# Bench piston filling machine for pastes

**Who it is for**
- Small makers of creams, ointments, sauces and honey, who now fill jars with a ladle and a scale.
- They need a piston filling machine that doses by volume, one jar at a time.

**What it must do**
- Fill jars of 100 mL to 1 litre, with openings down to 12 mm.
- Let the operator set the dose without tools, to 5 mL or finer. Doses repeat within 1%.
- Give one dose on demand or run continuously. Both hands stay free to hold the jar beyond the end of the bench.
- Put at least 2.5 bar into the product from 6 bar of air.
- Deliver 100 mL of product as thick as honey (10 Pa·s) within 8 s.
- Hold at least 35 litres, at up to 1.4 kg/L and 60 °C. Water-thin liquids are excluded.
- After an emergency stop or power cut, stay still until the operator restarts it.

**Where it works**
- Bench space: 1100 mm long, 500 mm deep, 950 mm high.
- Empty mass up to 45 kg, so that two people can lift it.
- A 130 N sideways push on the hopper rim must not tip it, full or empty.
- Air at 4 to 6 bar through a G1/4 connection. Customers have small compressors: at most 9 litres of free air per one-litre cycle.
- 230 V mains is available.

**Cleaning**
- Everything that touches product comes apart after each shift, with ordinary hand keys, from above or the front.
- Washing is with warm water and detergent.
- Product joints follow ISO 2852, so that spare seals are easy to buy.

**Business**
- 300 machines a year.
- A middle-priced product: cost matters, but not ahead of easy cleaning.

The designer's answer:

## What a litre of paste asks for

A full dose needs about 1030 mL of sweep, because I estimate that 30 mL slips back to the hopper while the valve changes over. The other hard numbers are 2.5 bar in the paste, 9 litres of free air a cycle and 1100 mm of length. They pull against each other.

The heaviest standing load is 40 litres at 1.4 kg/L, about 550 N, high above the bench. The heaviest working load is the drive's thrust.

## Drive and barrel in one line

A timed pump would dose differently as the paste warms and thins. A piston sweeps a known volume, so I dose by stroke.

Putting the air cylinder beside the barrel would shorten the machine. Their axes would then be at least 69 mm apart (half of a 62 mm cap plus half of a 76 mm barrel), and 1178 N would put 81 Nm into a yoke and its guides. I put them in line, which needs neither.

The drive is a standard 50 x 250 mm cylinder: 1963 mm² x 0.6 MPa = 1178 N. With a 73 mm barrel it sweeps 4185 mm² x 250 mm = 1046 mL. The paste sees 2.8 bar before friction and about 2.3 to 2.45 bar after it, by estimate. That is just short, so I try the ways out:

- At 6 bar, a 63 mm cylinder uses about 10.4 litres of free air a cycle, over the limit. Turned down to 4.5 bar it should meet both targets, the air only just, but then only the regulator's setting would keep 4.5 bar out of the barrel (3117 mm² x 0.6 MPa / 4185 mm²).
- A 70 mm barrel sweeps only 962 mL.
- A 300 mm stroke adds 50 mm to both cylinder and barrel, and length is already short.

As drawn, 50, 73 and 250 mm fall short. The drive must become the 63 mm cylinder at 4.5 bar, with a relief valve behind the regulator to guard the barrel. It is wider, so the dose screw and its switch must move outward to clear it.

## A piston that lifts out by hand

The PTFE piston is 72.2 mm across and carries two O-rings. It hangs by a T-slot on a flat-headed rod extension, with 1 mm of float, so the barrel centres it. Once the barrel is off, the rod is drawn 50 mm forward, clear of the rear support, and the piston slides off sideways.

The barrel is a turned and honed 316 tube with a welded nose. Two split aluminium supports clamp it. All wetted rubber is food-grade FKM, since silicone swells in the mineral oil of creams.

## One plug instead of two check valves

Check valves close late in thick paste, and suction has less than 1 bar to open one. I use a driven plug with a T-shaped passage of 25 mm. At one end of its turn it joins barrel and outlet; at the other, hopper and barrel.

The plug is 49.8 mm in a 50 mm bore. Its stems run in acetal bushes, so it does not rub. The 0.1 mm gap seals paste, not water.

A 25 x 75 mm cylinder on a 55 mm lever turns it 91 degrees. The worst case is pulling back at 4 bar: 165 N x 26.7 mm = 4.4 Nm, against an estimated 1.2 Nm of dry ring drag. The lever's square has two corners cut off, so it fits one way only.

## Setting the dose without fighting the thrust

A screwed mechanical stop would take the drive's full force at every dose. I move a magnetic switch along the cylinder instead. A handwheel turns an M8 x 1.25 screw, so one turn is 1.25 mm x 4185 mm² = 5.2 mL. A guide rod keeps the switch carrier from turning.

Every stroke starts from the same rear switch. Two relays hold the run and fill states, so no programmed controller is needed. A soft-start valve vents all cylinders when current fails.

## Cutting off at the nozzle

A 10 mm pin closes on a PTFE seat, driven by a 20 mm cylinder. Openings of 12 mm call for a thin spout: 8 mm outside and 6 mm inside. Its 38 mm of narrow bore passes about 19 mL/s of honey at 2.3 bar (πr⁴p/8µL).

## A hopper below the height limit

A plain cone 408 mm across would need about 950 mm of its own height for 41 litres. A 237 mm drum on a cone holds the same and keeps the machine to 825 mm. The drum is rolled and seam-welded and the cone is spun, both from 1.5 mm 304. A welded hoop of 9 mm rod gives a round, stiff rim.

The hopper stands on the valve through a clamped port. A 130 N push at the rim acts 517 mm above the port's weld: 67 Nm on a 29/25 mm tube gives 63 MPa, which 316 carries easily.

## A folded base

A 10 mm steel deck alone would weigh 21 kg. A 2 mm folded channel with a 3 mm stiffener under its deck weighs about 13 kg. Two folded end panels carry it on rubber feet, and the air valves and wiring sit underneath.

## Making 300 a year

This volume does not repay press tools or castings.

- **Sheet:** laser-cut and folded, with holes clear of the bends and clinch nuts where threads are needed.
- **Round parts:** turned from bar, with reliefs where a thread meets a shoulder.
- **Aluminium blocks:** milled, drilled and anodised.
- **Product joints:** ISO 2852 ferrules, TIG butt-welded through the wall. The valve's passages are reamed after welding, so no ledge is left in the food path.

Cylinders, air valves, switches, clamps, gaskets, O-rings, bushes, feet and knobs are bought.

## Order of assembly

1. Fit stiffener, air valves and controls to the housing, then the end panels.
2. Build the drive with its dose screw and piston; bolt it and the barrel saddles to the deck.
3. Build the valve on its block and clamp the barrel to it.
4. Slide the barrel over the piston, screw the block down from above and fit the straps.
5. Add actuator, nozzle, hopper, lid, air unit, hoses and wires. Prime, then weigh trial fills.

For washing, the pump leaves the same way: two clamps, the crank screw, four strap screws and two block screws.

## Check against the brief

- **Dose range:** not shown at a litre: 1046 mL swept less the estimated 30 mL leaves about 1015 mL, only 1.5% to spare. The loss must be confirmed by weighing before release; if it exceeds 46 mL, the barrel must be wider. The 8 mm spout enters 12 mm openings.
- **Setting:** met; half a turn is 2.6 mL. The price is about 170 turns from 100 mL to a litre. **Repeatability:** to be tested.
- **Operation:** met, by foot pedal or a selector for continuous running.
- **Pressure:** missed narrowly, at 2.3 to 2.45 bar, until the 63 mm drive is in.
- **Honey:** about 6 s for 100 mL at 6 bar of air, allowing for the other passages; to be tested. Missed at 4 bar: the paste then sees only about 1.4 bar, and the spout alone takes over 8 s. The 63 mm drive cures this too: 3117 mm² x 0.4 MPa / 4185 mm² = 3.0 bar, about 2.5 after friction. A litre takes a minute or more.
- **Hopper:** met, 41 litres. At 60 °C the piston keeps over 0.4 mm of play.
- **Restart:** met by the circuit. After "start" the piston first goes home.
- **Length:** met only with the handle folded and no air hose on, at 1093 mm from air plug to lid; the base itself is 880 mm. With the air unit at the base's rear corner it would be 1133 mm, so the unit stands 40 mm nearer the nozzle. The handwheel has a folding handle, as a fixed crank would reach 1107 mm; unfolded, while the dose is being set, it still does. That is 7 mm too long, so the handle must be at least that much shorter. The hose's coupling needs more than the 7 mm left behind the plug, so an elbow at the air unit must turn the inlet upward; toward the front it would use up the depth. Neither change is drawn yet. **Depth and height:** met, 447 and 825 mm.
- **Mass:** about 35 kg by estimate; to be weighed.
- **Tipping:** met full, at 893 N x 143 mm / 757 mm = 169 N across the bench and about 145 N toward the nozzle, by estimate. A 130 N push briefly puts up to 780 N on one foot, too much for a 68 kg foot, so the feet are rated for 100 kg. Met empty only when bolted down: loose, the machine tips at 65 N, and pails will be leant on the rim. So every machine comes with four M8 bolts, and its instructions have it bolted to the bench through its soles. The two far bolts then share (130 - 65) N x 757 mm / 223 mm = 221 N, which is little for M8.
- **Air:** met as drawn, at about 7 litres by estimate. The 63 mm drive at 4.5 bar takes about 8.7 (10.4 x 5.5 / 7 = 8.2, and 0.5 for the small cylinders and hoses), so close to 9 that a full cycle must be metered; the 4 to 6 bar supply enters at G1/4.
- **Cleaning:** met with hexagon keys and spanners. Steam and hot caustic are excluded.
- **Product joints:** met at the three pipe joints, which follow ISO 2852; missed at the valve covers and the nozzle, which have seals of their own. These must become ISO 2852 joints too, unless the buyer agrees to O-rings and a PTFE seat there, which I have still to ask.
- **Cost:** not costed.

Two limits remain. The spout ends 98 mm above the bench, so taller jars must be held beyond its end. After small doses, most of a litre stays in the barrel until a full stroke empties it.

I have yet to put the larger drive with its relief valve, the shorter handle, the inlet elbow and the four bench bolts into the model that follows. The end plates, dose screw and switch have to be laid out around its wider body, within the 1100 mm, and the relief valve's setting and flow have to be worked out. This work, and the buyer's answer on the seals at the valve covers and nozzle, hold up the release.

design.py (build123d, millimetres) builds the pieces and their assembly, and ends with product, the parts list, where each made piece names the folder of its shop programs. Its other words: bodies: what moves as one, the first standing still; joins: how the copies of a body hold; joints: a tree, each at 0 in the pose drawn; holds_by: the pair that keeps a setting, or hand, or load; loose: taken away before the rest moves; stops: copies that meet at the end of a range; loops: pins that close a linkage; couples: gears, screws, belts and cables; cables: drawn only; order: each copy with the way it comes from, and how far; show: about six seconds of the product at work; carries: the load of its use; yearly: how many are made in a year; spec: the ratings, loads, sizes and flows of such a product. Part 1 of 3:

FILE: design.py
"""Bench piston filler for pastes, 100 to 1000 mL, driven by air."""
from collections import namedtuple
from math import atan2, cos, degrees, hypot, radians, sin, tan

from build123d import *


# Base
LENGTH, HEIGHT, SHEET, EDGE_R = 880, 140, 2, 8
WIDTH = 300
DECK = 152  # above the bench
ARCH_W, ARCH_H, ARCH_R = 354, 75, 40
PANEL_SCREW_X, PANEL_SCREW_Z = 431, (32, 132)
PANEL_FLANGE, PANEL_FLANGE_Z, PANEL_SOLE = 20, (26, 140), 54
GUSSET_Z, CORNER_GAP, CORNER_RELIEF = (32, 66), 0.2, 5  # each flange widens to meet the sole in a box corner over its foot
FOOT_D, FOOT_H, FOOT_X, FOOT_Y, FOOT_SEAT = (43, 50), 20, 412, 122, 7
BENCH_BOLT_Y = 80  # holes for M8, where the machine is bolted down
STIFFENER_L, STIFFENER_W, STIFFENER_H, STIFFENER_T, STIFFENER_R = 870, 220, 30, 3, 7
AXIS_H = 52  # pump axis above the deck
AXIS = DECK + AXIS_H

# Drive: tie-rod cylinder 50 x 250 with a rod thread M16 x 1.5 and G1/4 ports
STROKE, DRIVE_BORE, DRIVE_L, DRIVE_X = 250, 50, 343, -56
CAP_E, CAP_L, TIE_GAP, TIE_D, TUBE_D, BOSS_D = 62, 27.5, 48, 8, 55, 38
ROD_D, ROD_THREAD, ROD_SHOULDER, ROD_END = 20, 16, 26, 58
PLATE_T, PLATE_Y, PLATE_TOP, PLATE_FEET = 14, (-55, 33), 34, (-35, 20)
PLATE_X = (DRIVE_X - DRIVE_L - PLATE_T / 2, DRIVE_X + PLATE_T / 2)
HEAD_SINK = 6.5  # counterbores of the cylinder's screws

# Dose setting; places are (y, z) from the pump axis
LEAD, GUIDE, SENSOR, POINTER_SCREW = (-46, -14), (-46, -27), (-35.5, 3), (-45, 1)
LEAD_D, LEAD_PITCH, JOURNAL_D, GUIDE_D = 8, 1.25, 6, 7  # both rods are cold-drawn
REAR_BUSH, FRONT_BUSH = (LEAD_D, 10, 7.5, 15), (JOURNAL_D, 8, 4, 12)  # shaft, seat, length, flange
BUSH_FLANGE, END_PLAY = 1, 0.2
LEAD_L, GUIDE_L, JOURNAL = DRIVE_L - 3, DRIVE_L + 2 * PLATE_T, JOURNAL_D - 0.03
LEAD_TAIL, LEAD_NOSE, THREAD_START, FLAT_L, FLAT_DEPTH = 43, 15, 15, 20, 0.5
WHEEL_D, WHEEL_GAP, WHEEL_SCREW = 63, 7, 6
CARRIER_X, CARRIER_T, CARRIER_Y, CARRIER_Z = -104, 12, (-55, -29), (-33, 12)
POINTER_T, POINTER_L, POINTER_FOOT, POINTER_H, POINTER_TIP = 2, 23, 15, 18, 4
SENSOR_D, SENSOR_L, SENSOR_X, HOME_X = 8, 28, CARRIER_X + 4, -354
# Two sleeves locate the lead screw and stop the carrier where the piston's magnet stops
SLEEVE_D, SLEEVE_BORE, SLEEVE_THREAD = 10, 8.2, 13
SLEEVE_L = (DRIVE_L - STROKE - CARRIER_T) / 2 - BUSH_FLANGE - END_PLAY
DOSE_RANGE = [DRIVE_X - DRIVE_L / 2 + side * STROKE / 2 - CARRIER_X for side in (-1, 1)]

# Dosing pump
BARREL_X, BARREL_L, BARREL_D = 8, 292, 76
BARREL_BORE, BARREL_MOUTH, BARREL_LEAD_IN, NOSE_CONE = 73, 74.6, 3, 12  # 1046 mL a stroke; some 30 go back while the plug turns
NOSE_COLLAR, NOSE_NECK_D, NOSE_NECK = 10, 62, 20
SUPPORT_X, SUPPORT_T, SUPPORT_W, SUPPORT_TOP, SUPPORT_GAP = (32, 275), 15, 110, 43, 1
SUPPORT_FEET, SUPPORT_SCREWS, SUPPORT_SEAT = (-35, 35), (-46, 46), 20
EXTENSION_X, EXTENSION_D, EXTENSION_L = -21, 22, 42
# The piston has a closed face and hangs by a T-slot on the extension's head: it centres itself, and slides off by hand
THRUST_D, THRUST_AF, THRUST_T = 40, 36, 6
PISTON_FLOAT, SLOT_PLAY, SLOT_DEPTH = 1, 0.2, 13
PISTON_D, PISTON_L, PISTON_RING_Z = 72.2, 38, (19, 31)  # PTFE grows 0.6 more than the barrel by 90 C
PISTON_X = EXTENSION_X + EXTENSION_L - SLOT_DEPTH

# O-rings of 70 Shore A, fitted with food-grade grease: bore, cord, groove width
PISTON_RING, PLUG_RING, COVER_RING, PIN_RING = (67, 3.5, 4.7), (14, 2.5, 3.3), (45, 3, 4), (10, 2.5, 3.3)
PISTON_GROOVE = (67.2, *PISTON_RING[1:])  # squeezes 17% cold and 25% at 90 C

# Clamp ferrules to ISO 2852: flange, gasket groove's circle, neck, bore at the face
Ferrule = namedtuple("Ferrule", "flange groove neck bore")
BARREL_JOINT, HOPPER_JOINT, OUTLET_JOINT = Ferrule(64, 56.5, 52, 48), Ferrule(50.5, 43.5, 38, 35), Ferrule(50.5, 43.5, 29, 25)
FERRULE_RIM, FERRULE_TAPER, BEAD_R, ENTRY_L = 2.85, 20, 1.5, 6
GASKET_T, GASKET_GAP, CLAMP_W, CLAMP_WALL = 2, 1.6, 16, 8

# Rotary valve
VALVE_X, VALVE_D, VALVE_L, COVER_T, STUB_D = 408, 80, 64, 8, 29
BARREL_REACH, HOPPER_REACH, OUTLET_REACH = 68, 68, 83  # from the plug's axis to each gasket
# The plug's stems run in bushes that the covers centre in the bore, so that the plug never rubs.
# Its rings lie on the stems and the covers' on their spigots: none passes a port on its way in
VALVE_BORE, PLUG_D, PLUG_L, PLUG_RING_Z, PASSAGE = 50, 49.8, 37.7, 24, 25
STEM_BUSH, BUSH_RECESS, BUSH_SINK = (18, 20, 17, 26), 26.2, 0.5
COVER_SPIGOT_D, COVER_SPIGOT, COVER_RING_Z = 49.97, 12.5, -9
PORT_SEAT, PORT_PAD, VALVE_FLAT, VALVE_FEET, VALVE_LEAD_IN = 37, 36, 38, (-20, 20), 2.5
KEY_CUT = 3  # two corners of the square are cut off, so that the lever fits one way only
STEM_D, SQUARE, PLUG_SQUARE, COVER_CIRCLE = 17.97, 12, 11.9, 65  # the lever slides onto the square, and its pinch screw takes up the play
COVER_SCREWS = [(COVER_CIRCLE / 2 * cos(radians(a)), COVER_CIRCLE / 2 * sin(radians(a))) for a in (90, 210, 330)]
BLOCK_W, BLOCK_L, BLOCK_H = 45, 106, AXIS_H - VALVE_FLAT
BLOCK_PAD, BLOCK_STEP = VALVE_L - 2, 2.5  # the pad stands between the covers
BLOCK_SCREWS = [(15, -46), (-15, 46)]  # from above: the block leaves the deck with the valve, for washing
BLOCK_SINK, BLOCK_SEAT = 8.5, BLOCK_H - BLOCK_STEP - HEAD_SINK  # under the heads of the valve's screws and of its own
LEVER_R, LEVER_ANGLE, LEVER_W, LEVER_T, LEVER_TAIL, LEVER_OUT = 55, 126, 25, 12, 33, 58
SLIT, PINCH_X = 1.5, -19

# Valve actuator: round cylinder 25 x 75 with a rod end M10 x 1.25; its stroke turns the plug 91 degrees
PIVOT_X, PIVOT_H, PIVOT_D, ACTUATOR_STROKE = 118, 50, 8, 75
ACTUATOR_Y = -(LEVER_OUT + LEVER_T + 9)
ACTUATOR_REAR, ACTUATOR_FRONT, ACTUATOR_CAP, ACTUATOR_D, EYE_W, ROD_END_L = 12, 170, 19, 34, 16, 43
BRACKET_L, BRACKET_W, BRACKET_FOOT, BRACKET_SCREWS = 50, 32, 8, (-17.5, 17.5)
POST_W, POST_TOP, POST_R, FORK_GAP, FORK_FLOOR = 20, 60, 8, 16.4, 36
CLIP_GROOVE, CLIP_T, CLIP_W, CLIP_Z = 6, 0.7, 0.75, BRACKET_W / 2 + 0.1
HINGE_PIN_D, HINGE_PIN_L = PIVOT_D - 0.05, BRACKET_W + 6
CRANK_X, CRANK_Z = VALVE_X + LEVER_R * cos(radians(LEVER_ANGLE)), AXIS + LEVER_R * sin(radians(LEVER_ANGLE))
ACTUATOR_L = hypot(CRANK_X - PIVOT_X, CRANK_Z - DECK - PIVOT_H)
ACTUATOR_TILT = degrees(atan2(CRANK_Z - DECK - PIVOT_H, CRANK_X - PIVOT_X))

# Nozzle; heights are from the pump axis
NOZZLE_X, NOZZLE_D, NOZZLE_SHOULDER, NOZZLE_TOP = 535, 32, -27, 24
FLANGE_D, FLANGE_T, GLAND_T, GLAND_SCREWS = 50, 5, 8, (-20, 20)
NOZZLE_END, NOZZLE_BORE, NOZZLE_ROOF, INLET_BORE = -40, 22, 14, 20
TIP_THREAD, TIP_PITCH, RELIEF_W, RELIEF_D = 28, 1.5, 3, 25.6
PIN_D, PIN_HOLE, PIN_RING_D, PIN_POINT, PIN_LIFT, PIN_L, PIN_STUD = 10, 10.4, 14.1, 1.5, 9, 98, 14
PIN_BUSH, GLAND_SPIGOT_D, GLAND_SPIGOT = (PIN_D, 12, 7, 18), PIN_RING_D - 0.05, 2  # the gland centres in the body and guides the pin
SEAT_D, SEAT_T, SEAT_MOUTH, SEAT_BORE, TIP_BORE, SPOUT_BORE = 26.3, 5, 11, 8, 11, 6
TIP_D, TIP_TOP, TIP_CONE, TIP_NECK_D, TIP_HEX, TIP_AF, SPOUT_D, SPOUT_END = 35, -28, (-47, -53), 17, (-56, -72), 20, 8, -106
SPACER_D, SPACER_L, SPACERS = 9, 44, [(-11, -11), (11, 11)]
SPACER_STUD, SPACER_AF, PIN_AF, SPANNER_W = 7.5, 7, 8, 6
PIN_THREAD, PIN_RELIEF_D, SPACER_RELIEF_D, STUD_RELIEF = (6, 1), 4.6, 3.8, 2
SHUTTER_E, SHUTTER_L, SHUTTER_PORTS, SHUTTER_ROD = 35, 42, (9, 33), 6  # compact cylinder 20 x 10
SHUTTER_Z, PIN_RING_FLOOR = NOZZLE_TOP + GLAND_T + SPACER_L, NOZZLE_TOP - GLAND_SPIGOT - PIN_RING[2]
PIN_Z = NOZZLE_END - 2 + PIN_LIFT  # shut, the pin stands 2 beyond the body

# Hopper: a rolled drum, butt-welded to a spun conical bowl
HOPPER_D, HOPPER_WALL, DRUM_Z, DRUM_H = 408, 1.5, 525, 237
RIM_ROD = 9
CONE_Z, KNUCKLE_R, NECK_D, NECK_STEP = 302, 4, 44, 10
NECK_L = CONE_Z - AXIS - HOPPER_REACH - GASKET_GAP / 2
LID_D, LID_H, LID_WALL, LID_LIP, LID_DOME_D, LID_CROWN_D, LID_CROWN_H = 430, 34, 0.8, 5, 402, 130, 3
LID_SHOULDER = (170, 22)  # radius and height where the side runs into the top

# Air unit, hose holes and controls
AIR_X, AIR_Y, AIR_Z, AIR_STEP, AIR_SCREWS = -383, -178, 102, 47, [(-365, 135), (-354, 135)]
AIR_BRACKET = 22  # from the wall to the heads of its screws
G14, G18, M5, BOWL = (13.16, 1.337), (9.73, 0.907), (5, 0.8), (31, 1.5)  # port threads and their pitches
SUPPLY_HOLE, LEAD_HOLE, BUNDLE_HOLE = (-185, 132), (-276, 12), (196, -52)
PORT_X = (DRIVE_X - DRIVE_L + CAP_L / 2, DRIVE_X - CAP_L / 2)
DECK_GROMMETS = [(PORT_X[0], 62), (PORT_X[1], 62), LEAD_HOLE]
GROMMET, BIG_GROMMET = (16, 12, 21), (25, 19, 31)  # hole, bore, flange
# On the far wall, as (x, z)
SOLENOID, DUMP, SOLENOID_SCREWS = (-318, 75), (-222, 75), [(-11, -13), (11, -13)]
STOP, SELECTOR, POWER, PEDAL_GLAND, SOCKET = (380, 95), (320, 95), (320, 48), (260, 50), (210, 50)
STRIP, RELAYS, STRIP_SCREWS, POLES, POLE_STEP = (250, 105), (130, 110), (-20, 20), 6, 10
PEDAL, ADAPTER = (90, 186), (-80, 186)

PITCH = {3: 0.5, 4: 0.7, 5: 0.8, 6: 1, 8: 1.25, 10: 1.5}
UP, DOWN, RIGHT, LEFT, BACK, FRONT = (0, 0, 1), (0, 0, -1), (1, 0, 0), (-1, 0, 0), (0, 1, 0), (0, -1, 0)
LOW, HIGH = (Align.CENTER, Align.CENTER, Align.MIN), (Align.CENTER, Align.CENTER, Align.MAX)
CUT = Mode.SUBTRACT

# Hole tables. A hole is drilled, reamed, tapped, flat-bottomed or countersunk, from a place along a way.
Bore = namedtuple("Bore", "kind d depth at way through", defaults=[DOWN, True])
PLATE_HOLES = [
    *[Bore("drill", 6.6, PLATE_T, (x, y, PLATE_T / 2)) for x in (-TIE_GAP / 2, TIE_GAP / 2) for y in (-TIE_GAP / 2, TIE_GAP / 2)],
    Bore("ream", GUIDE_D + 0.05, PLATE_T, (*GUIDE, PLATE_T / 2)),
    Bore("tap", 4, GUIDE[0] - PLATE_Y[0], (PLATE_Y[0], GUIDE[1], 0), RIGHT),
    *[Bore("tap", 6, 13, (x, -AXIS_H, 0), BACK, False) for x in PLATE_FEET]]
REAR_PLATE_HOLES = PLATE_HOLES + [Bore("flat", 11, HEAD_SINK, (*h.at[:2], -PLATE_T / 2), UP, False) for h in PLATE_HOLES[:4]] + [
    Bore("ream", REAR_BUSH[1], PLATE_T, (*LEAD, PLATE_T / 2))]
FRONT_PLATE_HOLES = PLATE_HOLES + [Bore("flat", 11, HEAD_SINK, h.at, DOWN, False) for h in PLATE_HOLES[:4]] + [
    Bore("ream", FRONT_BUSH[1], PLATE_T, (*LEAD, PLATE_T / 2)), Bore("tap", 4, LEAD[0] - PLATE_Y[0], (PLATE_Y[0], LEAD[1], 0), RIGHT)]
CARRIER_HOLES = [
    Bore("tap", LEAD_D, CARRIER_T, (*LEAD, CARRIER_T / 2)),
    Bore("ream", GUIDE_D + 0.2, CARRIER_T, (*GUIDE, CARRIER_T / 2)),
    Bore("drill", SENSOR_D + 0.1, CARRIER_T, (*SENSOR, CARRIER_T / 2)),
    Bore("tap", 3, CARRIER_T, (*POINTER_SCREW, CARRIER_T / 2)),
    Bore("tap", 4, CARRIER_Z[1] - SENSOR[1], (SENSOR[0], CARRIER_Z[1], 0), FRONT)]
SADDLE_HOLES = [*[Bore("tap", 6, 13, (x, -AXIS_H, 0), BACK, False) for x in SUPPORT_FEET],
                *[Bore("tap", 6, 13, (x, -SUPPORT_GAP / 2, 0), FRONT, False) for x in SUPPORT_SCREWS]]
STRAP_HOLES = [*[Bore("drill", 6.6, SUPPORT_TOP, (x, SUPPORT_TOP, 0), FRONT) for x in SUPPORT_SCREWS],
               *[Bore("flat", 11, SUPPORT_TOP - SUPPORT_SEAT, (x, SUPPORT_TOP, 0), FRONT, False) for x in SUPPORT_SCREWS]]
PORTS = [(LEFT, RIGHT), (BACK, FRONT), (RIGHT, LEFT)]  # barrel, hopper, outlet: the side, and the way in
PORT_HOLES = [Bore("ream", PASSAGE, VALVE_D / 2 - 15, Vector(side) * VALVE_D / 2, way) for side, way in PORTS]
VALVE_HOLES = [
    *[Bore("tap", 6, 8, (0, -VALVE_FLAT, z), BACK, False) for z in VALVE_FEET],
    *[Bore("tap", 5, 10, (*xy, side * VALVE_L / 2), (0, 0, -side), False) for xy in COVER_SCREWS for side in (1, -1)]]
PLUG_HOLES = [Bore("drill", PASSAGE, PLUG_D, (PLUG_D / 2, 0, 0), LEFT), Bore("drill", PASSAGE, PLUG_D / 2, (0, -PLUG_D / 2, 0), BACK)]
STEM_END = LEVER_OUT + LEVER_T - 0.3
STEM_HOLE = Bore("tap", 5, 11, (0, 0, STEM_END), DOWN, False)
COVER_HOLES = [Bore("sunk", 5.5, COVER_T, (*xy, COVER_T)) for xy in COVER_SCREWS]
BLOCK_HOLES = [*[Bore("drill", 6.6, BLOCK_H, (*xy, 0), UP) for xy in [*[(0, y) for y in VALVE_FEET], *BLOCK_SCREWS]],
               *[Bore("flat", 11, BLOCK_SINK, (0, y, 0), UP, False) for y in VALVE_FEET],
               *[Bore("flat", 11, HEAD_SINK, (*xy, BLOCK_H - BLOCK_STEP), DOWN, False) for xy in BLOCK_SCREWS]]
LEVER_HOLES = [Bore("tap", 10, LEVER_T, (LEVER_R, 0, LEVER_T)),
               Bore("drill", 5.5, LEVER_W / 2, (PINCH_X, -LEVER_W / 2, LEVER_T / 2), BACK, False),
               Bore("tap", 5, LEVER_W, (PINCH_X, -LEVER_W / 2, LEVER_T / 2), BACK)]
BRACKET_HOLES = [Bore("ream", PIVOT_D, BRACKET_W, (0, -BRACKET_W / 2, PIVOT_H), BACK),
                 *[Bore("drill", 6.6, BRACKET_FOOT, (x, 0, BRACKET_FOOT)) for x in BRACKET_SCREWS]]
EXTENSION_SOCKET = 26
NOZZLE_HOLES = [*[Bore("tap", 4, FLANGE_T, (x, 0, NOZZLE_TOP)) for x in GLAND_SCREWS],
                Bore("drill", INLET_BORE, NOZZLE_D / 2 - 3, (-NOZZLE_D / 2, 0, 0), RIGHT)]
GLAND_HOLES = [*[Bore("drill", 4.5, GLAND_T, (x, 0, GLAND_T)) for x in GLAND_SCREWS], *[Bore("tap", 5, GLAND_T, (*xy, GLAND_T)) for xy in SPACERS]]
SPACER_HOLE = Bore("tap", 4, 10, (0, 0, SPACER_L), DOWN, False)
PANEL_HOLES = [Bore("drill", 5.4, SHEET, (PANEL_SCREW_X - LENGTH / 2, side * (WIDTH / 2 - SHEET), z), (0, -side, 0)) for z in PANEL_SCREW_Z for side in (1, -1)]
UPRIGHT_SCREWS = [(x, y) for x in PLATE_X for y in PLATE_FEET] + [(x, y) for x in SUPPORT_X for y in SUPPORT_FEET]
VALVE_SCREWS, HINGE_SCREWS = [(VALVE_X + x, y) for x, y in BLOCK_SCREWS], [(PIVOT_X + x, ACTUATOR_Y) for x in BRACKET_SCREWS]
DECK_SCREWS = UPRIGHT_SCREWS + HINGE_SCREWS
DECK_NUT_HOLES = [Bore("drill", 8.7, STIFFENER_T, (*xy, 0)) for xy in VALVE_SCREWS]
SOLE_HOLES = [(6.6, [(FOOT_X, y) for y in (-FOOT_Y, FOOT_Y)]), (9, [(FOOT_X, y) for y in (-BENCH_BOLT_Y, BENCH_BOLT_Y)]),
              (14, [(-PLATE_X[0], -y) for y in PLATE_FEET])]  # the last let a driver through to the rear plate's screws
PANEL_SCREWS = [(side * PANEL_SCREW_X, z) for side in (1, -1) for z in PANEL_SCREW_Z]
SOLENOID_AT = [(valve[0] + x, valve[1] + z) for valve in (SOLENOID, DUMP) for x, z in SOLENOID_SCREWS]
STRIP_AT = [(unit[0] + x, unit[1]) for unit in (STRIP, RELAYS) for x in STRIP_SCREWS]
DECK_HOLE, PANEL_HOLE = 7, 5  # coarse, so that the uprights and panels can be set in line
DECK_HOLES = [(DECK_HOLE, DECK_SCREWS + VALVE_SCREWS), (GROMMET[0], DECK_GROMMETS), (BIG_GROMMET[0], [BUNDLE_HOLE])]
STIFFENER_HOLES = [(DECK_HOLE, DECK_SCREWS), (GROMMET[2] + 4, DECK_GROMMETS), (BIG_GROMMET[2] + 4, [BUNDLE_HOLE])]
NEAR_HOLES = [(PANEL_HOLE, PANEL_SCREWS), (4.5, AIR_SCREWS), (GROMMET[0], [SUPPLY_HOLE])]
FAR_HOLES = [(PANEL_HOLE, PANEL_SCREWS), (4.5, SOLENOID_AT), (3.4, STRIP_AT), (22.3, [STOP, SELECTOR, POWER]), (12.2, [PEDAL_GLAND]), (8.2, [SOCKET])]


def at(point, way=UP, x_dir=None):
    return Location(Plane(point, x_dir=x_dir, z_dir=way))


def turned(*points, mode=Mode.ADD):
    """Revolves an outline of (radius, z) about z."""
    with BuildSketch(Plane.XZ) as outline:
        Polygon(*points, align=None)
    revolve(outline.sketch, Axis.Z, mode=mode)


def disc(d, z0, z1, mode=Mode.ADD):
    with Locations((0, 0, (z0 + z1) / 2)):
        Cylinder(d / 2, abs(z1 - z0), mode=mode)


def peg(d, length, point, way, mode=Mode.ADD):
    with Locations(at(point, way)):
        Cylinder(d / 2, length, align=LOW, mode=mode)


def block(xs, ys, zs, mode=Mode.ADD):
    with Locations((sum(xs) / 2, sum(ys) / 2, sum(zs) / 2)):
        Box(abs(xs[1] - xs[0]), abs(ys[1] - ys[0]), abs(zs[1] - zs[0]), mode=mode)


def hexagon(af, z0, z1, mode=Mode.ADD):
    with BuildSketch(Plane.XY.offset(z0)) as outline:
        RegularPolygon(af / 2, 6, major_radius=False)
    extrude(outline.sketch, z1 - z0, mode=mode)


def flats(af, z0, z1):
    """Two flats for a spanner."""
    for side in (1, -1):
        block((side * af / 2, side * af), (-af, af), (z0, z1), CUT)

def groove(ring, z, outside):
    disc(outside + 2, z - ring[2] / 2, z + ring[2] / 2, CUT)
    disc(ring[0], z - ring[2] / 2, z + ring[2] / 2)


def drill(holes):
    for hole in holes:
        peg(hole.d, hole.depth, hole.at, hole.way, CUT)
        if hole.kind == "tap" and not hole.through:
            peg(hole.d - PITCH[hole.d], hole.depth + 2 * PITCH[hole.d], hole.at, hole.way, CUT)
        if hole.kind == "sunk":
            with Locations(at(hole.at, hole.way)):
                Cone(hole.d + 0.2, 0, hole.d + 0.2, align=LOW, mode=CUT)


def taper_foot(joint, neck):
    """Where a ferrule's back taper reaches this diameter."""
    return -FERRULE_RIM - (joint.flange - neck) / 2 * tan(radians(FERRULE_TAPER))


def ferrule(joint, neck):
    """A clamp flange with its gasket groove: the face lies on z = 0, the neck points down."""
    r = joint.flange / 2
    turned((0, 0), (r, 0), (r, -FERRULE_RIM), (neck / 2, taper_foot(joint, neck)), (0, taper_foot(joint, neck)))
    disc(neck, -NECK_STEP, 0)
    Torus(joint.groove / 2, BEAD_R, mode=CUT)

# ---- Base


def channel(width, height, t, radius, length, plane=Plane.YZ):
    """A folded channel: its back lies on the plane's origin, its legs point down."""
    with BuildSketch(plane) as section:
        with Locations((0, -height)):
            RectangleRounded(width, 2 * height, radius)
            RectangleRounded(width - 2 * t, 2 * (height - t), radius - t, mode=CUT)
            Rectangle(width, height, align=(Align.CENTER, Align.MAX), mode=CUT)
    extrude(section.sketch, length / 2, both=True)


def make_housing():
    with BuildPart() as housing:
        channel(WIDTH, HEIGHT, SHEET, EDGE_R, LENGTH)
        with BuildSketch(Plane.XZ):
            with Locations((0, -HEIGHT)):
                RectangleRounded(ARCH_W, 2 * ARCH_H, ARCH_R)
        extrude(amount=WIDTH, both=True, mode=CUT)
        for d, places in DECK_HOLES:
            with Locations(*places):
                Hole(d / 2, SHEET)
        for side, table in ((-1, NEAR_HOLES), (1, FAR_HOLES)):
            for d, places in table:
                with Locations(*[at((x, side * WIDTH / 2, z - DECK), (0, side, 0)) for x, z in places]):
                    Hole(d / 2, SHEET)
    return housing.part


# A flange of the end panel, as (distance from the outer face, height), from the lower end of its bend to the upper
PANEL_GUSSET = [(CORNER_RELIEF, PANEL_FLANGE_Z[0]), (CORNER_RELIEF, FOOT_H + SHEET + CORNER_GAP), (PANEL_SOLE, FOOT_H + SHEET + CORNER_GAP),
                (PANEL_SOLE, GUSSET_Z[0]), (PANEL_FLANGE, GUSSET_Z[1]), (PANEL_FLANGE, PANEL_FLANGE_Z[1])]


def make_end_panel():
    """Its outer face lies on x = 0, at its height above the bench."""
    half, bend = WIDTH / 2 - SHEET, 2 * SHEET
    with BuildPart() as panel:
        channel(2 * half, PANEL_SOLE, SHEET, bend, 2 * DECK, Plane((0, 0, 0), FRONT, UP))
        with BuildSketch(Plane.XZ):
            Polygon((0, PANEL_FLANGE_Z[1]), *[(-x, z) for x, z in PANEL_GUSSET[::-1]], (0, PANEL_FLANGE_Z[0]), align=None)
        extrude(amount=half, both=True, mode=Mode.INTERSECT)
        with BuildSketch(Plane.YZ):
            with Locations((0, FOOT_H + bend)):
                Rectangle(2 * (half - bend), DECK - SHEET - FOOT_H - bend, align=(Align.CENTER, Align.MIN))
            chamfer(vertices().group_by(Axis.Y)[-1], SHEET)
        extrude(amount=-SHEET)
        with BuildSketch(Plane.XZ):
            with Locations((-PANEL_SOLE, FOOT_H + PANEL_SOLE)):
                RectangleRounded(2 * PANEL_SOLE, 2 * PANEL_SOLE, bend)
                RectangleRounded(2 * (PANEL_SOLE - SHEET), 2 * (PANEL_SOLE - SHEET), SHEET, mode=CUT)
            with Locations((-PANEL_SOLE / 2, FOOT_H + bend / 2)):
                Rectangle(PANEL_SOLE, bend, mode=Mode.INTERSECT)
        extrude(amount=half - bend, both=True)
        block((-PANEL_SOLE, -CORNER_RELIEF), (-half, half), (FOOT_H, FOOT_H + SHEET))
        for d, places in SOLE_HOLES:
            with Locations(*[(x - LENGTH / 2, y, FOOT_H + SHEET) for x, y in places]):
                Hole(d / 2, SHEET)
        drill(PANEL_HOLES)
    return panel.part


def make_stiffener():
    with BuildPart() as stiffener:
        channel(STIFFENER_W, STIFFENER_H, STIFFENER_T, STIFFENER_R, STIFFENER_L)
        for d, places in STIFFENER_HOLES:
            with Locations(*places):
                Hole(d / 2, STIFFENER_T)
        drill(DECK_NUT_HOLES)
    return stiffener.part


# ---- Drive and dose setting; z runs along the pump axis, y is up


def make_cylinder_plate(holes, boss=0):
    with BuildPart() as plate:
        block(PLATE_Y, (-AXIS_H, PLATE_TOP), (-PLATE_T / 2, PLATE_T / 2))
        if boss:
            Hole(boss / 2 + 0.1)  # takes the cylinder's centring collar
        drill(holes)
    return plate.part


def make_rear_plate():
    return make_cylinder_plate(REAR_PLATE_HOLES)


def make_front_plate():
    return make_cylinder_plate(FRONT_PLATE_HOLES, BOSS_D)


def make_lead_screw():
    """Cold-drawn rod, plain where it runs in the rear plate; z = 0 is that plate's inner face."""
    with BuildPart() as screw:
        disc(LEAD_D, -LEAD_TAIL, LEAD_L)
        disc(JOURNAL, LEAD_L, LEAD_L + LEAD_NOSE)
        chamfer(screw.edges().group_by(Axis.Z)[0] + screw.edges().group_by(Axis.Z)[-1], 0.5)
        block((-LEAD_D, LEAD_D), (LEAD_D / 2 - FLAT_DEPTH, LEAD_D), (-LEAD_TAIL, FLAT_L - LEAD_TAIL), CUT)
    return screw.part


def make_stop_sleeve():
    with BuildPart() as sleeve:
        disc(SLEEVE_D, 0, SLEEVE_L)
        Hole(LEAD_D / 2)
        disc(SLEEVE_BORE, 0, SLEEVE_L - SLEEVE_THREAD, CUT)
    return sleeve.part


def make_guide_rod():
    with BuildPart() as rod:
        disc(GUIDE_D, 0, GUIDE_L)
        chamfer(rod.edges().filter_by(GeomType.CIRCLE), 0.5)
    return rod.part


def make_carrier():
    with BuildPart() as carrier:
        block(CARRIER_Y, CARRIER_Z, (-CARRIER_T / 2, CARRIER_T / 2))
        drill(CARRIER_HOLES)
    return carrier.part


def pointer_flag():
    with BuildSketch() as flag:
        Polygon((POINTER_H / 2, -2 * POINTER_T), (-POINTER_H / 2, -2 * POINTER_T), (-POINTER_H / 2, -8), (0, -POINTER_L), (POINTER_H / 2, -8), align=None)
        fillet(flag.vertices().sort_by(Axis.Y)[:3], POINTER_TIP)
    return flag.sketch


def make_pointer():
    """Its foot lies under z = 0; the flag stands at x = 0 and points down."""
    bend = 2 * POINTER_T
    with BuildPart() as pointer:
        block((0, POINTER_FOOT), (-POINTER_H / 2, POINTER_H / 2), (-bend, 0))
        fillet(pointer.edges().filter_by(Axis.Y).group_by(Axis.Z)[-1].sort_by(Axis.X)[0], bend - 0.001)
        block((bend, POINTER_FOOT), (-POINTER_H, POINTER_H), (-bend, -POINTER_T), CUT)
        peg(2 * POINTER_T, POINTER_H, (bend, -POINTER_H / 2, -bend), BACK, CUT)
        extrude(Plane.YZ * pointer_flag(), POINTER_T, dir=RIGHT)
        with Locations((POINTER_SCREW[0] - CARRIER_Y[0], 0)):
            Hole(1.7)
    return pointer.part


# ---- Dosing pump


def make_rod_extension():
    with BuildPart() as rod:
        disc(THRUST_D, EXTENSION_L - THRUST_T, EXTENSION_L)
        chamfer(rod.edges().group_by(Axis.Z)[-1], 0.5)
        flats(THRUST_AF, EXTENSION_L - THRUST_T, EXTENSION_L)
        disc(EXTENSION_D, 0, EXTENSION_L)
        disc(ROD_THREAD, 0, EXTENSION_SOCKET, CUT)  # M16 x 1.5, for the drive rod
        disc(ROD_THREAD - 1.5, 0, EXTENSION_SOCKET + 3, CUT)
    return rod.part


SLOT_NECK, SLOT_W, SLOT_LIP = EXTENSION_D + 2 * PISTON_FLOAT, THRUST_AF + 2 * PISTON_FLOAT, SLOT_DEPTH - THRUST_T - SLOT_PLAY


def make_piston():
    with BuildPart() as piston:
        disc(PISTON_D, 0, PISTON_L)
        chamfer(piston.edges().filter_by(GeomType.CIRCLE), 1)
        for z in PISTON_RING_Z:
            groove(PISTON_GROOVE, z, PISTON_D)
        for width, z in ((SLOT_NECK, 0), (SLOT_W, SLOT_LIP)):
            block((-width / 2, width / 2), (-PISTON_D, PISTON_D), (z, SLOT_DEPTH), CUT)
    return piston.part


def make_barrel_tube():
    with BuildPart() as tube:
        disc(BARREL_D, 0, BARREL_L)
        Hole(BARREL_BORE / 2)
        turned((0, 0), (BARREL_MOUTH / 2, 0), (BARREL_BORE / 2, BARREL_LEAD_IN), (0, BARREL_LEAD_IN), mode=CUT)  # lead-in for the piston's rings
    return tube.part


NOSE_L = VALVE_X - BARREL_REACH - GASKET_GAP / 2 - BARREL_X - BARREL_L


def make_barrel_nose():
    with BuildPart() as nose:
        disc(BARREL_D, -NOSE_L, NOSE_COLLAR - NOSE_L)
        chamfer(nose.edges().group_by(Axis.Z)[-1], 1)
        disc(NOSE_NECK_D, -NOSE_L, NOSE_COLLAR + NOSE_NECK - NOSE_L)
        ferrule(BARREL_JOINT, BARREL_JOINT.neck)
        disc(BARREL_JOINT.bore, -NOSE_L, 0, CUT)
        turned((0, -NOSE_L), (BARREL_BORE / 2, -NOSE_L), (BARREL_JOINT.bore / 2, NOSE_CONE - NOSE_L), (0, NOSE_CONE - NOSE_L), mode=CUT)
    return nose.part


def make_half_support(heights, holes):
    with BuildPart() as half:
        block((-SUPPORT_W / 2, SUPPORT_W / 2), heights, (-SUPPORT_T / 2, SUPPORT_T / 2))
        Cylinder(BARREL_D / 2, SUPPORT_T, mode=CUT)
        drill(holes)
    return half.part


def make_barrel_saddle():
    return make_half_support((-AXIS_H, -SUPPORT_GAP / 2), SADDLE_HOLES)


def make_barrel_strap():
    return make_half_support((SUPPORT_GAP / 2, SUPPORT_TOP), STRAP_HOLES)


# ---- Rotary valve; z runs along the plug toward the lever, y is up


def make_valve_body():
    with BuildPart() as body:
        Cylinder(VALVE_D / 2, VALVE_L)
        Hole(VALVE_BORE / 2)
        for side in (1, -1):  # lead-ins for the covers' rings
            with Locations(at((0, 0, side * VALVE_L / 2), (0, 0, -side))):
                Cone(VALVE_BORE / 2 + 1, VALVE_BORE / 2, VALVE_LEAD_IN, align=LOW, mode=CUT)
        block((-VALVE_D, VALVE_D), (-VALVE_D, -VALVE_FLAT), (-VALVE_L, VALVE_L), CUT)
        for side, _ in PORTS:  # spot faces, on which the ports are butt-welded
            peg(PORT_PAD, VALVE_D, Vector(side) * PORT_SEAT, side, CUT)
        drill(PORT_HOLES + VALVE_HOLES)
    return body.part


def make_stub(joint, length, bore):
    with BuildPart() as stub:
        disc(STUB_D, -length, -NECK_STEP)
        ferrule(joint, STUB_D)
        Hole(bore / 2)
        if joint.bore > bore:
            turned((0, 0), (joint.bore / 2, 0), (bore / 2, -ENTRY_L), (0, -ENTRY_L), mode=CUT)
    return stub.part


def make_barrel_port():
    return make_stub(BARREL_JOINT, BARREL_REACH - GASKET_GAP / 2 - PORT_SEAT, PASSAGE)


def make_hopper_port():
    return make_stub(HOPPER_JOINT, HOPPER_REACH - GASKET_GAP / 2 - PORT_SEAT, PASSAGE)


def make_outlet_port():
    return make_stub(OUTLET_JOINT, OUTLET_REACH - GASKET_GAP / 2 - PORT_SEAT, PASSAGE)


def keyed_square(size):
    """The corners that are cut off point along +x, to the lever's crank."""
    with BuildSketch() as square:
        Rectangle(size, size)
        chamfer(square.vertices().group_by(Axis.X)[-1], KEY_CUT)
    return square.sketch


def make_valve_plug():
    with BuildPart() as plug:
        Cylinder(PLUG_D / 2, PLUG_L)
        chamfer(plug.edges().filter_by(GeomType.CIRCLE), 0.5)
        disc(STEM_D, -VALVE_L / 2 - COVER_T, LEVER_OUT)
        for z in (-PLUG_RING_Z, PLUG_RING_Z):
            groove(PLUG_RING, z, STEM_D)
        extrude(Location((0, 0, LEVER_OUT), (0, 0, LEVER_ANGLE)) * keyed_square(PLUG_SQUARE), STEM_END - LEVER_OUT)
        drill([*PLUG_HOLES, STEM_HOLE])
    return plug.part


def make_valve_cover():
    with BuildPart() as cover:
        disc(VALVE_D, 0, COVER_T)
        disc(COVER_SPIGOT_D, -COVER_SPIGOT, 0)
        chamfer(cover.edges().group_by(Axis.Z)[-1], 1)
        chamfer(cover.edges().group_by(Axis.Z)[0], 0.5)
        groove(COVER_RING, COVER_RING_Z, COVER_SPIGOT_D)
        Hole(STEM_BUSH[1] / 2)
        disc(BUSH_RECESS, -COVER_SPIGOT, BUSH_SINK - COVER_SPIGOT, CUT)
        drill(COVER_HOLES)
    return cover.part


def make_valve_block():
    with BuildPart() as foot:
        Box(BLOCK_W, BLOCK_L, BLOCK_H - BLOCK_STEP, align=LOW)
        Box(BLOCK_W, BLOCK_PAD, BLOCK_H, align=LOW)
        drill(BLOCK_HOLES)
    return foot.part


def make_valve_lever():
    with BuildPart() as lever:
        with BuildSketch():
            with Locations((LEVER_R, 0)):
                Circle(LEVER_W / 2)
                Rectangle(LEVER_R + LEVER_TAIL, LEVER_W, align=(Align.MAX, Align.CENTER))
            add(keyed_square(SQUARE), mode=CUT)
            Rectangle(LEVER_TAIL, SLIT, align=(Align.MAX, Align.CENTER), mode=CUT)
        extrude(amount=LEVER_T)
        drill(LEVER_HOLES)
    return lever.part


def make_hinge_bracket():
    with BuildPart() as bracket:
        Box(POST_W, BRACKET_W, POST_TOP, align=LOW)
        fillet(bracket.edges().filter_by(Axis.Y).group_by(Axis.Z)[-1], POST_R)
        Box(BRACKET_L, BRACKET_W, BRACKET_FOOT, align=LOW)
        block((-POST_W, POST_W), (-FORK_GAP / 2, FORK_GAP / 2), (FORK_FLOOR, POST_TOP), CUT)
        drill(BRACKET_HOLES)
    return bracket.part


def make_hinge_pin():
    with BuildPart() as pin:
        Cylinder(HINGE_PIN_D / 2, HINGE_PIN_L)
        chamfer(pin.edges().filter_by(GeomType.CIRCLE), 0.5)
        for side in (1, -1):  # grooves for DIN 6799 clips
            groove((CLIP_GROOVE, 0, CLIP_W), side * (CLIP_Z + CLIP_W / 2), PIVOT_D)
    return pin.part

# ---- Nozzle


def make_nozzle_body():
    with BuildPart() as body:
        disc(TIP_THREAD, NOZZLE_END, NOZZLE_SHOULDER - RELIEF_W)
        chamfer(body.edges().group_by(Axis.Z)[0], 1)
        disc(RELIEF_D, NOZZLE_SHOULDER - RELIEF_W, NOZZLE_SHOULDER)
        disc(NOZZLE_D, NOZZLE_SHOULDER, NOZZLE_TOP)
        disc(FLANGE_D, NOZZLE_TOP - FLANGE_T, NOZZLE_TOP)
        Hole(PIN_HOLE / 2)
        disc(NOZZLE_BORE, NOZZLE_END, NOZZLE_ROOF, CUT)
        disc(PIN_RING_D, PIN_RING_FLOOR, NOZZLE_TOP, CUT)
        drill(NOZZLE_HOLES)
    return body.part


INLET_L = NOZZLE_X - VALVE_X - OUTLET_REACH - GASKET_GAP / 2  # from its face to the nozzle's axis


def make_nozzle_inlet():
    with BuildPart() as inlet:
        add(make_stub(OUTLET_JOINT, INLET_L - 8, INLET_BORE))
        peg(NOZZLE_D, 2 * STUB_D, (0, -STUB_D, -INLET_L), BACK, CUT)  # coped to the body
    return inlet.part

def make_nozzle_gland():
    with BuildPart() as gland:
        disc(FLANGE_D, 0, GLAND_T)
        chamfer(gland.edges().group_by(Axis.Z)[-1], 1)
        disc(GLAND_SPIGOT_D, -GLAND_SPIGOT, 0)
        Hole(PIN_HOLE / 2)
        disc(PIN_BUSH[1], GLAND_T - PIN_BUSH[2], GLAND_T, CUT)
        drill(GLAND_HOLES)
    return gland.part


def make_nozzle_post():
    with BuildPart() as post:
        disc(M5[0], -SPACER_STUD, -STUD_RELIEF)
        chamfer(post.edges().group_by(Axis.Z)[0], 0.5)
        disc(SPACER_RELIEF_D, -STUD_RELIEF, 0)
        disc(SPACER_D, 0, SPACER_L)
        flats(SPACER_AF, SPACER_L - SPANNER_W, SPACER_L)
        drill([SPACER_HOLE])
    return post.part


def make_nozzle_pin():
    with BuildPart() as pin:
        disc(PIN_D, 0, PIN_L)
        chamfer(pin.edges().group_by(Axis.Z)[0], PIN_POINT)
        flats(PIN_AF, PIN_L - SPANNER_W, PIN_L)
        disc(PIN_RELIEF_D, PIN_L, PIN_L + STUD_RELIEF)
        disc(PIN_THREAD[0], PIN_L + STUD_RELIEF, PIN_L + PIN_STUD)
        chamfer(pin.edges().group_by(Axis.Z)[-1], 0.6)
    return pin.part


def make_nozzle_seat():
    with BuildPart() as seat:
        disc(SEAT_D, -SEAT_T, 0)
        CounterSinkHole(SEAT_BORE / 2, SEAT_MOUTH / 2, counter_sink_angle=90)
    return seat.part


TIP_FLOOR, TIP_THROAT = NOZZLE_END - SEAT_T, TIP_HEX[1] + 4
TIP_TAPPED, TIP_CORNERS = NOZZLE_END - 2.5, TIP_AF / cos(radians(30))


def make_nozzle_tip():
    with BuildPart() as tip:
        turned((0, TIP_TOP), (TIP_D / 2 - 1, TIP_TOP), (TIP_D / 2, TIP_TOP - 1), (TIP_D / 2, TIP_CONE[0]), (TIP_CORNERS / 2, TIP_CONE[1]), (0, TIP_CONE[1]))
        disc(TIP_NECK_D, TIP_HEX[0], TIP_CONE[1])
        hexagon(TIP_AF, TIP_HEX[1], TIP_HEX[0])
        disc(SPOUT_D, SPOUT_END, TIP_HEX[1])
        disc(SPOUT_BORE, SPOUT_END, TIP_TOP, CUT)
        disc(TIP_BORE, TIP_THROAT, TIP_TOP, CUT)
        disc(TIP_THREAD - TIP_PITCH, TIP_FLOOR, TIP_TOP, CUT)
        disc(TIP_THREAD, TIP_TAPPED, TIP_TOP, CUT)
    return tip.part


# ---- Hopper


def spun(inside, wall, side):
    """A shell of revolution on the line of its inside face."""
    with BuildSketch(Plane.XZ) as section:
        with BuildLine():
            add(inside.offset_2d(wall, side=side))
        make_face()
    revolve(section.sketch, Axis.Z)


def make_hopper_neck():
    with BuildPart() as neck:
        disc(NECK_D, -NECK_L, -NECK_STEP)
        ferrule(HOPPER_JOINT, HOPPER_JOINT.neck)
        Hole(HOPPER_JOINT.bore / 2)
    return neck.part


HOPPER_R = HOPPER_D / 2 - HOPPER_WALL


def hopper_inside():
    """From the neck outward: seat, cone, and a short collar that meets the drum."""
    top = DRUM_Z - CONE_Z
    with BuildLine() as inside:
        line = Polyline((HOPPER_JOINT.bore / 2, HOPPER_WALL), (NECK_D / 2 - 0.5, HOPPER_WALL), (HOPPER_R, top - KNUCKLE_R), (HOPPER_R, top))
        for corner in line.vertices().sort_by(Axis.X).sort_by(Axis.Y)[1:3]:
            fillet(inside.vertices().sort_by_distance(corner)[0], KNUCKLE_R)
    return inside.wire()


def make_hopper_bowl():
    with BuildPart() as bowl:
        spun(hopper_inside(), HOPPER_WALL, Side.RIGHT)
    return bowl.part


def make_hopper_drum():
    with BuildPart() as drum:
        disc(HOPPER_D, 0, DRUM_H)
        Hole(HOPPER_R)
    return drum.part


def make_hopper_rim():
    with BuildPart() as rim:
        Torus((HOPPER_D + RIM_ROD) / 2, RIM_ROD / 2)
    return rim.part


def lid_inside():
    """From the knob's hole outward; the lid lies upside down, as on its mandrel."""
    r, dome, crown = LID_D / 2 - LID_WALL, LID_DOME_D / 2, LID_CROWN_D / 2
    with BuildLine() as inside:
        line = Polyline((2.75, 0), (crown, 0), (crown + 8, LID_CROWN_H), (LID_SHOULDER[0], LID_H - LID_SHOULDER[1]), (dome, LID_H), (r, LID_H), (r, LID_H + LID_LIP))
        for corner, radius in zip(line.vertices().sort_by(Axis.X)[1:5], (10, 10, 90, 6)):
            fillet(inside.vertices().sort_by_distance(corner)[0], radius)
        fillet(inside.vertices().sort_by_distance((r, LID_H))[0], 2)
    return inside.wire()


def make_lid():
    with BuildPart() as lid:
        spun(lid_inside(), LID_WALL, Side.RIGHT)
    return lid.part


# ---- Bought: fasteners and seals


def make_screw(d, length, head, high, dome=0):
    with BuildPart() as screw:
        disc(head, 0, high)
        fillet(screw.edges().group_by(Axis.Z)[-1], 0.85 * high if dome else 0.1 * d)
        disc(d, -length, 0)
        hexagon(0.7 * d, high / 2, high, CUT)
    return screw.part


def make_cap_screw(d, length):
    return make_screw(d, length, {3: 5.5, 4: 7, 5: 8.5, 6: 10}[d], d)


def make_button_screw(d, length):
    return make_screw(d, length, {3: 5.7, 4: 7.6, 5: 9.5, 6: 10.5, 10: 17.5}[d], 0.55 * d, dome=True)


def make_sunk_screw(d, length):
    with BuildPart() as screw:
        turned((0, 0), (1.12 * d, 0), (d / 2, -0.62 * d), (d / 2, -length), (0, -length))
        hexagon(0.6 * d, -0.4 * d, 0, CUT)
    return screw.part


def make_set_screw(d, length):
    with BuildPart() as screw:
        disc(d, -length, 0)
        chamfer(screw.edges().group_by(Axis.Z)[0], 0.12 * d)
        hexagon(d / 2, -d / 2, 0, CUT)
    return screw.part


def make_nut(d, af, high):
    with BuildPart() as nut:
        hexagon(af, 0, high)
        Hole(d / 2)
    return nut.part


def make_lock_nut():
    with BuildPart() as nut:
        hexagon(10, 0, 5.2)
        disc(9.4, 5.2, 7)
        Hole(3)
    return nut.part


def make_ring(bore, *steps):
    """A washer, bush, grommet or clinch nut, from steps of (diameter, from z, to z)."""
    with BuildPart() as ring:
        for step in steps:
            disc(*step)
        Hole(bore / 2)
    return ring.part


def make_bush(shaft, seat, length, flange):
    """Its bore as it is once pressed in; outside, it is sold over the size of its H7 seat."""
    with BuildPart() as bush:
        add(make_ring(shaft + 0.03, (flange, 0, BUSH_FLANGE), (seat + 0.06, BUSH_FLANGE - length, 0)))
        chamfer(bush.edges().group_by(Axis.Z)[-1].sort_by(SortBy.RADIUS)[0], 0.6)
    return bush.part


def make_grommet(hole, bore, flange):
    return make_ring(bore, (flange, 0, 2), (hole, -SHEET, 0), (flange, -SHEET - 2, -SHEET))


def make_o_ring(bore, cord, _):
    with BuildPart() as ring:
        Torus((bore + cord) / 2, cord / 2)
    return ring.part


def make_e_clip():
    with BuildPart() as clip:
        add(make_ring(CLIP_GROOVE, (12, 0, CLIP_T)))
        block((0, 6), (-2.6, 2.6), (0, CLIP_T), CUT)
    return clip.part


def make_foot():
    with BuildPart() as foot:
        Cone(FOOT_D[0] / 2, FOOT_D[1] / 2, FOOT_H, align=HIGH)
        Hole(3.2)
        disc(13, -FOOT_H, -FOOT_SEAT, CUT)
    return foot.part


def make_cable_tie():
    """Drawn tight round two 6 mm hoses that lie side by side along x."""
    with BuildPart() as tie:
        with BuildSketch():
            SlotCenterToCenter(6, 7.6)
            SlotCenterToCenter(6, 5.6, mode=CUT)
        extrude(amount=1.25, both=True)
        block((-2.5, 2.5), (2.8, 6.4), (-2.35, 2.35))
    return tie.part


def make_gasket(joint):
    with BuildPart() as gasket:
        add(make_ring(joint.bore, (joint.flange, -GASKET_T / 2, GASKET_T / 2)))
        with Locations((0, 0, GASKET_GAP / 2), (0, 0, -GASKET_GAP / 2)):
            Torus(joint.groove / 2, BEAD_R - 0.05)
    return gasket.part


def clamp_bolt_y(joint):
    return joint.flange / 2 + CLAMP_WALL + 5


def make_clamp_jaw(joint, side):
    """Half of a sanitary clamp, hinged at -y. The jaw on -x carries the hinge links and the eye bolt."""
    r, y, lip = joint.flange / 2, clamp_bolt_y(joint), 4.5
    flank = [(r + out, GASKET_GAP / 2 + FERRULE_RIM - out * tan(radians(FERRULE_TAPER))) for out in (-lip, 1)]
    with BuildPart() as jaw:
        turned((r - lip, CLAMP_W / 2), (r + 2, CLAMP_W / 2), (r + CLAMP_WALL, 3), (r + CLAMP_WALL, -3), (r + 2, -CLAMP_W / 2), (r - lip, -CLAMP_W / 2),
               *[(a, -b) for a, b in flank], *flank[::-1])
        block((side, -side * 2 * r), (-2 * r, 2 * r), (-CLAMP_W, CLAMP_W), CUT)
        block((side, side * 11), (r + 2, y + 6), (-6, 6))
        block((side, side * 14), (-r - 2, -y - 4), (-4, 4))
        if side > 0:
            peg(6.5, 12, (0, y, 0), RIGHT, CUT)
        else:
            peg(6, 46, (-1, y, 0), RIGHT)
            for z in (-6.5, 4.1):
                with BuildSketch(Plane.XY.offset(z)):
                    with Locations((0, -y - 1)):
                        SlotCenterToCenter(16, 10)
                extrude(amount=2.4)
            peg(5, 16, (-8, -y - 1, -8), UP)
    return jaw.part


def make_wing_nut():
    with BuildPart() as nut:
        Cone(6, 4.5, 28, align=LOW)
        with BuildSketch(Plane.XZ):
            for side in (1, -1):
                with Locations(Location((side * 8, 35), side * -38)):
                    SlotOverall(26, 8, rotation=90)
        extrude(amount=1.75, both=True)
        Hole(3)
    return nut.part


def make_lid_knob():
    with BuildPart() as knob:
        turned((0, 0), (22.5, 0), (21, 15), (25, 20), (25, 24), (21, 28), (0, 28))
        fillet(knob.edges().filter_by(GeomType.CIRCLE).filter_by_position(Axis.Z, 1, 30), 3)
        disc(5, 0, 12, CUT)
    return knob.part


def make_handwheel():
    """Its hub ends on z = 0; the folding handle is drawn folded across the face."""
    r = WHEEL_D / 2
    with BuildPart() as wheel:
        turned((0, 0), (12, 0), (12, -13), (20, -18), (r, -18), (r, -32), (r - 9, -32), (r - 12, -27), (0, -27))
        fillet(wheel.edges().filter_by(GeomType.CIRCLE).filter_by(lambda e: e.radius > r - 1), 4)
        Hole(LEAD_D / 2)
        peg(12, 33, (0, 6 - r, -36), BACK)
        fillet(wheel.edges().filter_by(GeomType.CIRCLE).filter_by(lambda e: abs(e.radius - 6) < 0.1).sort_by(Axis.Y)[-1], 2)
        peg(4, 12, (0, 0, -WHEEL_SCREW), BACK, CUT)
    return wheel.part


# ---- Bought: cylinders and air parts

TIES = [(x, y) for x in (-TIE_GAP / 2, TIE_GAP / 2) for y in (-TIE_GAP / 2, TIE_GAP / 2)]


def make_drive_caps():
    with BuildPart() as caps:
        for z in (-CAP_L, -DRIVE_L):
            block((-CAP_E / 2, CAP_E / 2), (-CAP_E / 2, CAP_E / 2), (z, z + CAP_L))
        fillet(caps.edges().filter_by(Axis.Z), 6)
        disc(BOSS_D, 0, PLATE_T)
        disc(ROD_D + 0.2, -CAP_L, PLATE_T, CUT)
        for z, way in ((0, DOWN), (-DRIVE_L, UP)):
            drill([Bore("drill", 6, 14, (*xy, z), way) for xy in TIES])
        drill([Bore("drill", G14[0], 10, (0, CAP_E / 2, x - DRIVE_X), FRONT) for x in PORT_X])
    return caps.part


def make_drive_tube():
    with BuildPart() as tube:
        add(make_ring(DRIVE_BORE, (TUBE_D, CAP_L - DRIVE_L, -CAP_L)))
        for xy in TIES:
            peg(TIE_D, DRIVE_L - 2 * CAP_L, (*xy, -CAP_L), DOWN)
    return tube.part


def make_drive_rod():
    with BuildPart() as rod:
        disc(DRIVE_BORE - 0.2, CAP_L - DRIVE_L, -CAP_L - STROKE)
        disc(ROD_D, -CAP_L - STROKE, ROD_SHOULDER)
        disc(ROD_THREAD, ROD_SHOULDER, ROD_END)
    return rod.part


ACTUATOR_PORTS = (ACTUATOR_REAR + ACTUATOR_CAP / 2, ACTUATOR_FRONT - ACTUATOR_CAP / 2)
ACTUATOR_ROOM = (ACTUATOR_REAR + ACTUATOR_CAP, ACTUATOR_FRONT - ACTUATOR_CAP)
ACTUATOR_THREAD = (ACTUATOR_L - ROD_END_L - 8, ACTUATOR_L - ROD_END_L + 15)


def make_actuator_body():
    """The pivot is the origin and runs along x; the ports face +y."""
    with BuildPart() as body:
        for z in ACTUATOR_PORTS:
            disc(ACTUATOR_D, z - ACTUATOR_CAP / 2, z + ACTUATOR_CAP / 2)
        chamfer(body.edges().filter_by(GeomType.CIRCLE), 1)
        disc(30, *ACTUATOR_ROOM)
        disc(22, ACTUATOR_FRONT, ACTUATOR_FRONT + 22)
        block((-EYE_W / 2, EYE_W / 2), (-11, 11), (0, ACTUATOR_REAR))
        peg(22, EYE_W, (-EYE_W / 2, 0, 0), RIGHT)
        peg(PIVOT_D, EYE_W, (-EYE_W / 2, 0, 0), RIGHT, CUT)
        disc(25, *ACTUATOR_ROOM, CUT)
        disc(10.2, ACTUATOR_ROOM[1], ACTUATOR_FRONT + 22, CUT)
        drill([Bore("drill", G18[0], 7, (0, ACTUATOR_D / 2, z), FRONT) for z in ACTUATOR_PORTS])
    return body.part


def make_actuator_rod():
    with BuildPart() as rod:
        disc(24.8, ACTUATOR_ROOM[0], ACTUATOR_ROOM[1] - ACTUATOR_STROKE)
        disc(10, ACTUATOR_ROOM[0], ACTUATOR_THREAD[1])
    return rod.part


def make_rod_end():
    with BuildPart() as eye:
        peg(26, 10.5, (-5.25, 0, 0), RIGHT)
        fillet(eye.edges().filter_by(GeomType.CIRCLE), 1.5)
        disc(15, -ROD_END_L, -11)
        hexagon(17, -ROD_END_L, 6.5 - ROD_END_L)
        disc(10, -ROD_END_L, 20 - ROD_END_L, CUT)
        Sphere(9.55, mode=CUT)
    return eye.part


def make_rod_end_ball():
    with BuildPart() as ball:
        Sphere(9.52)
        Box(20, 20, 14, mode=Mode.INTERSECT)
        Hole(5)
    return ball.part
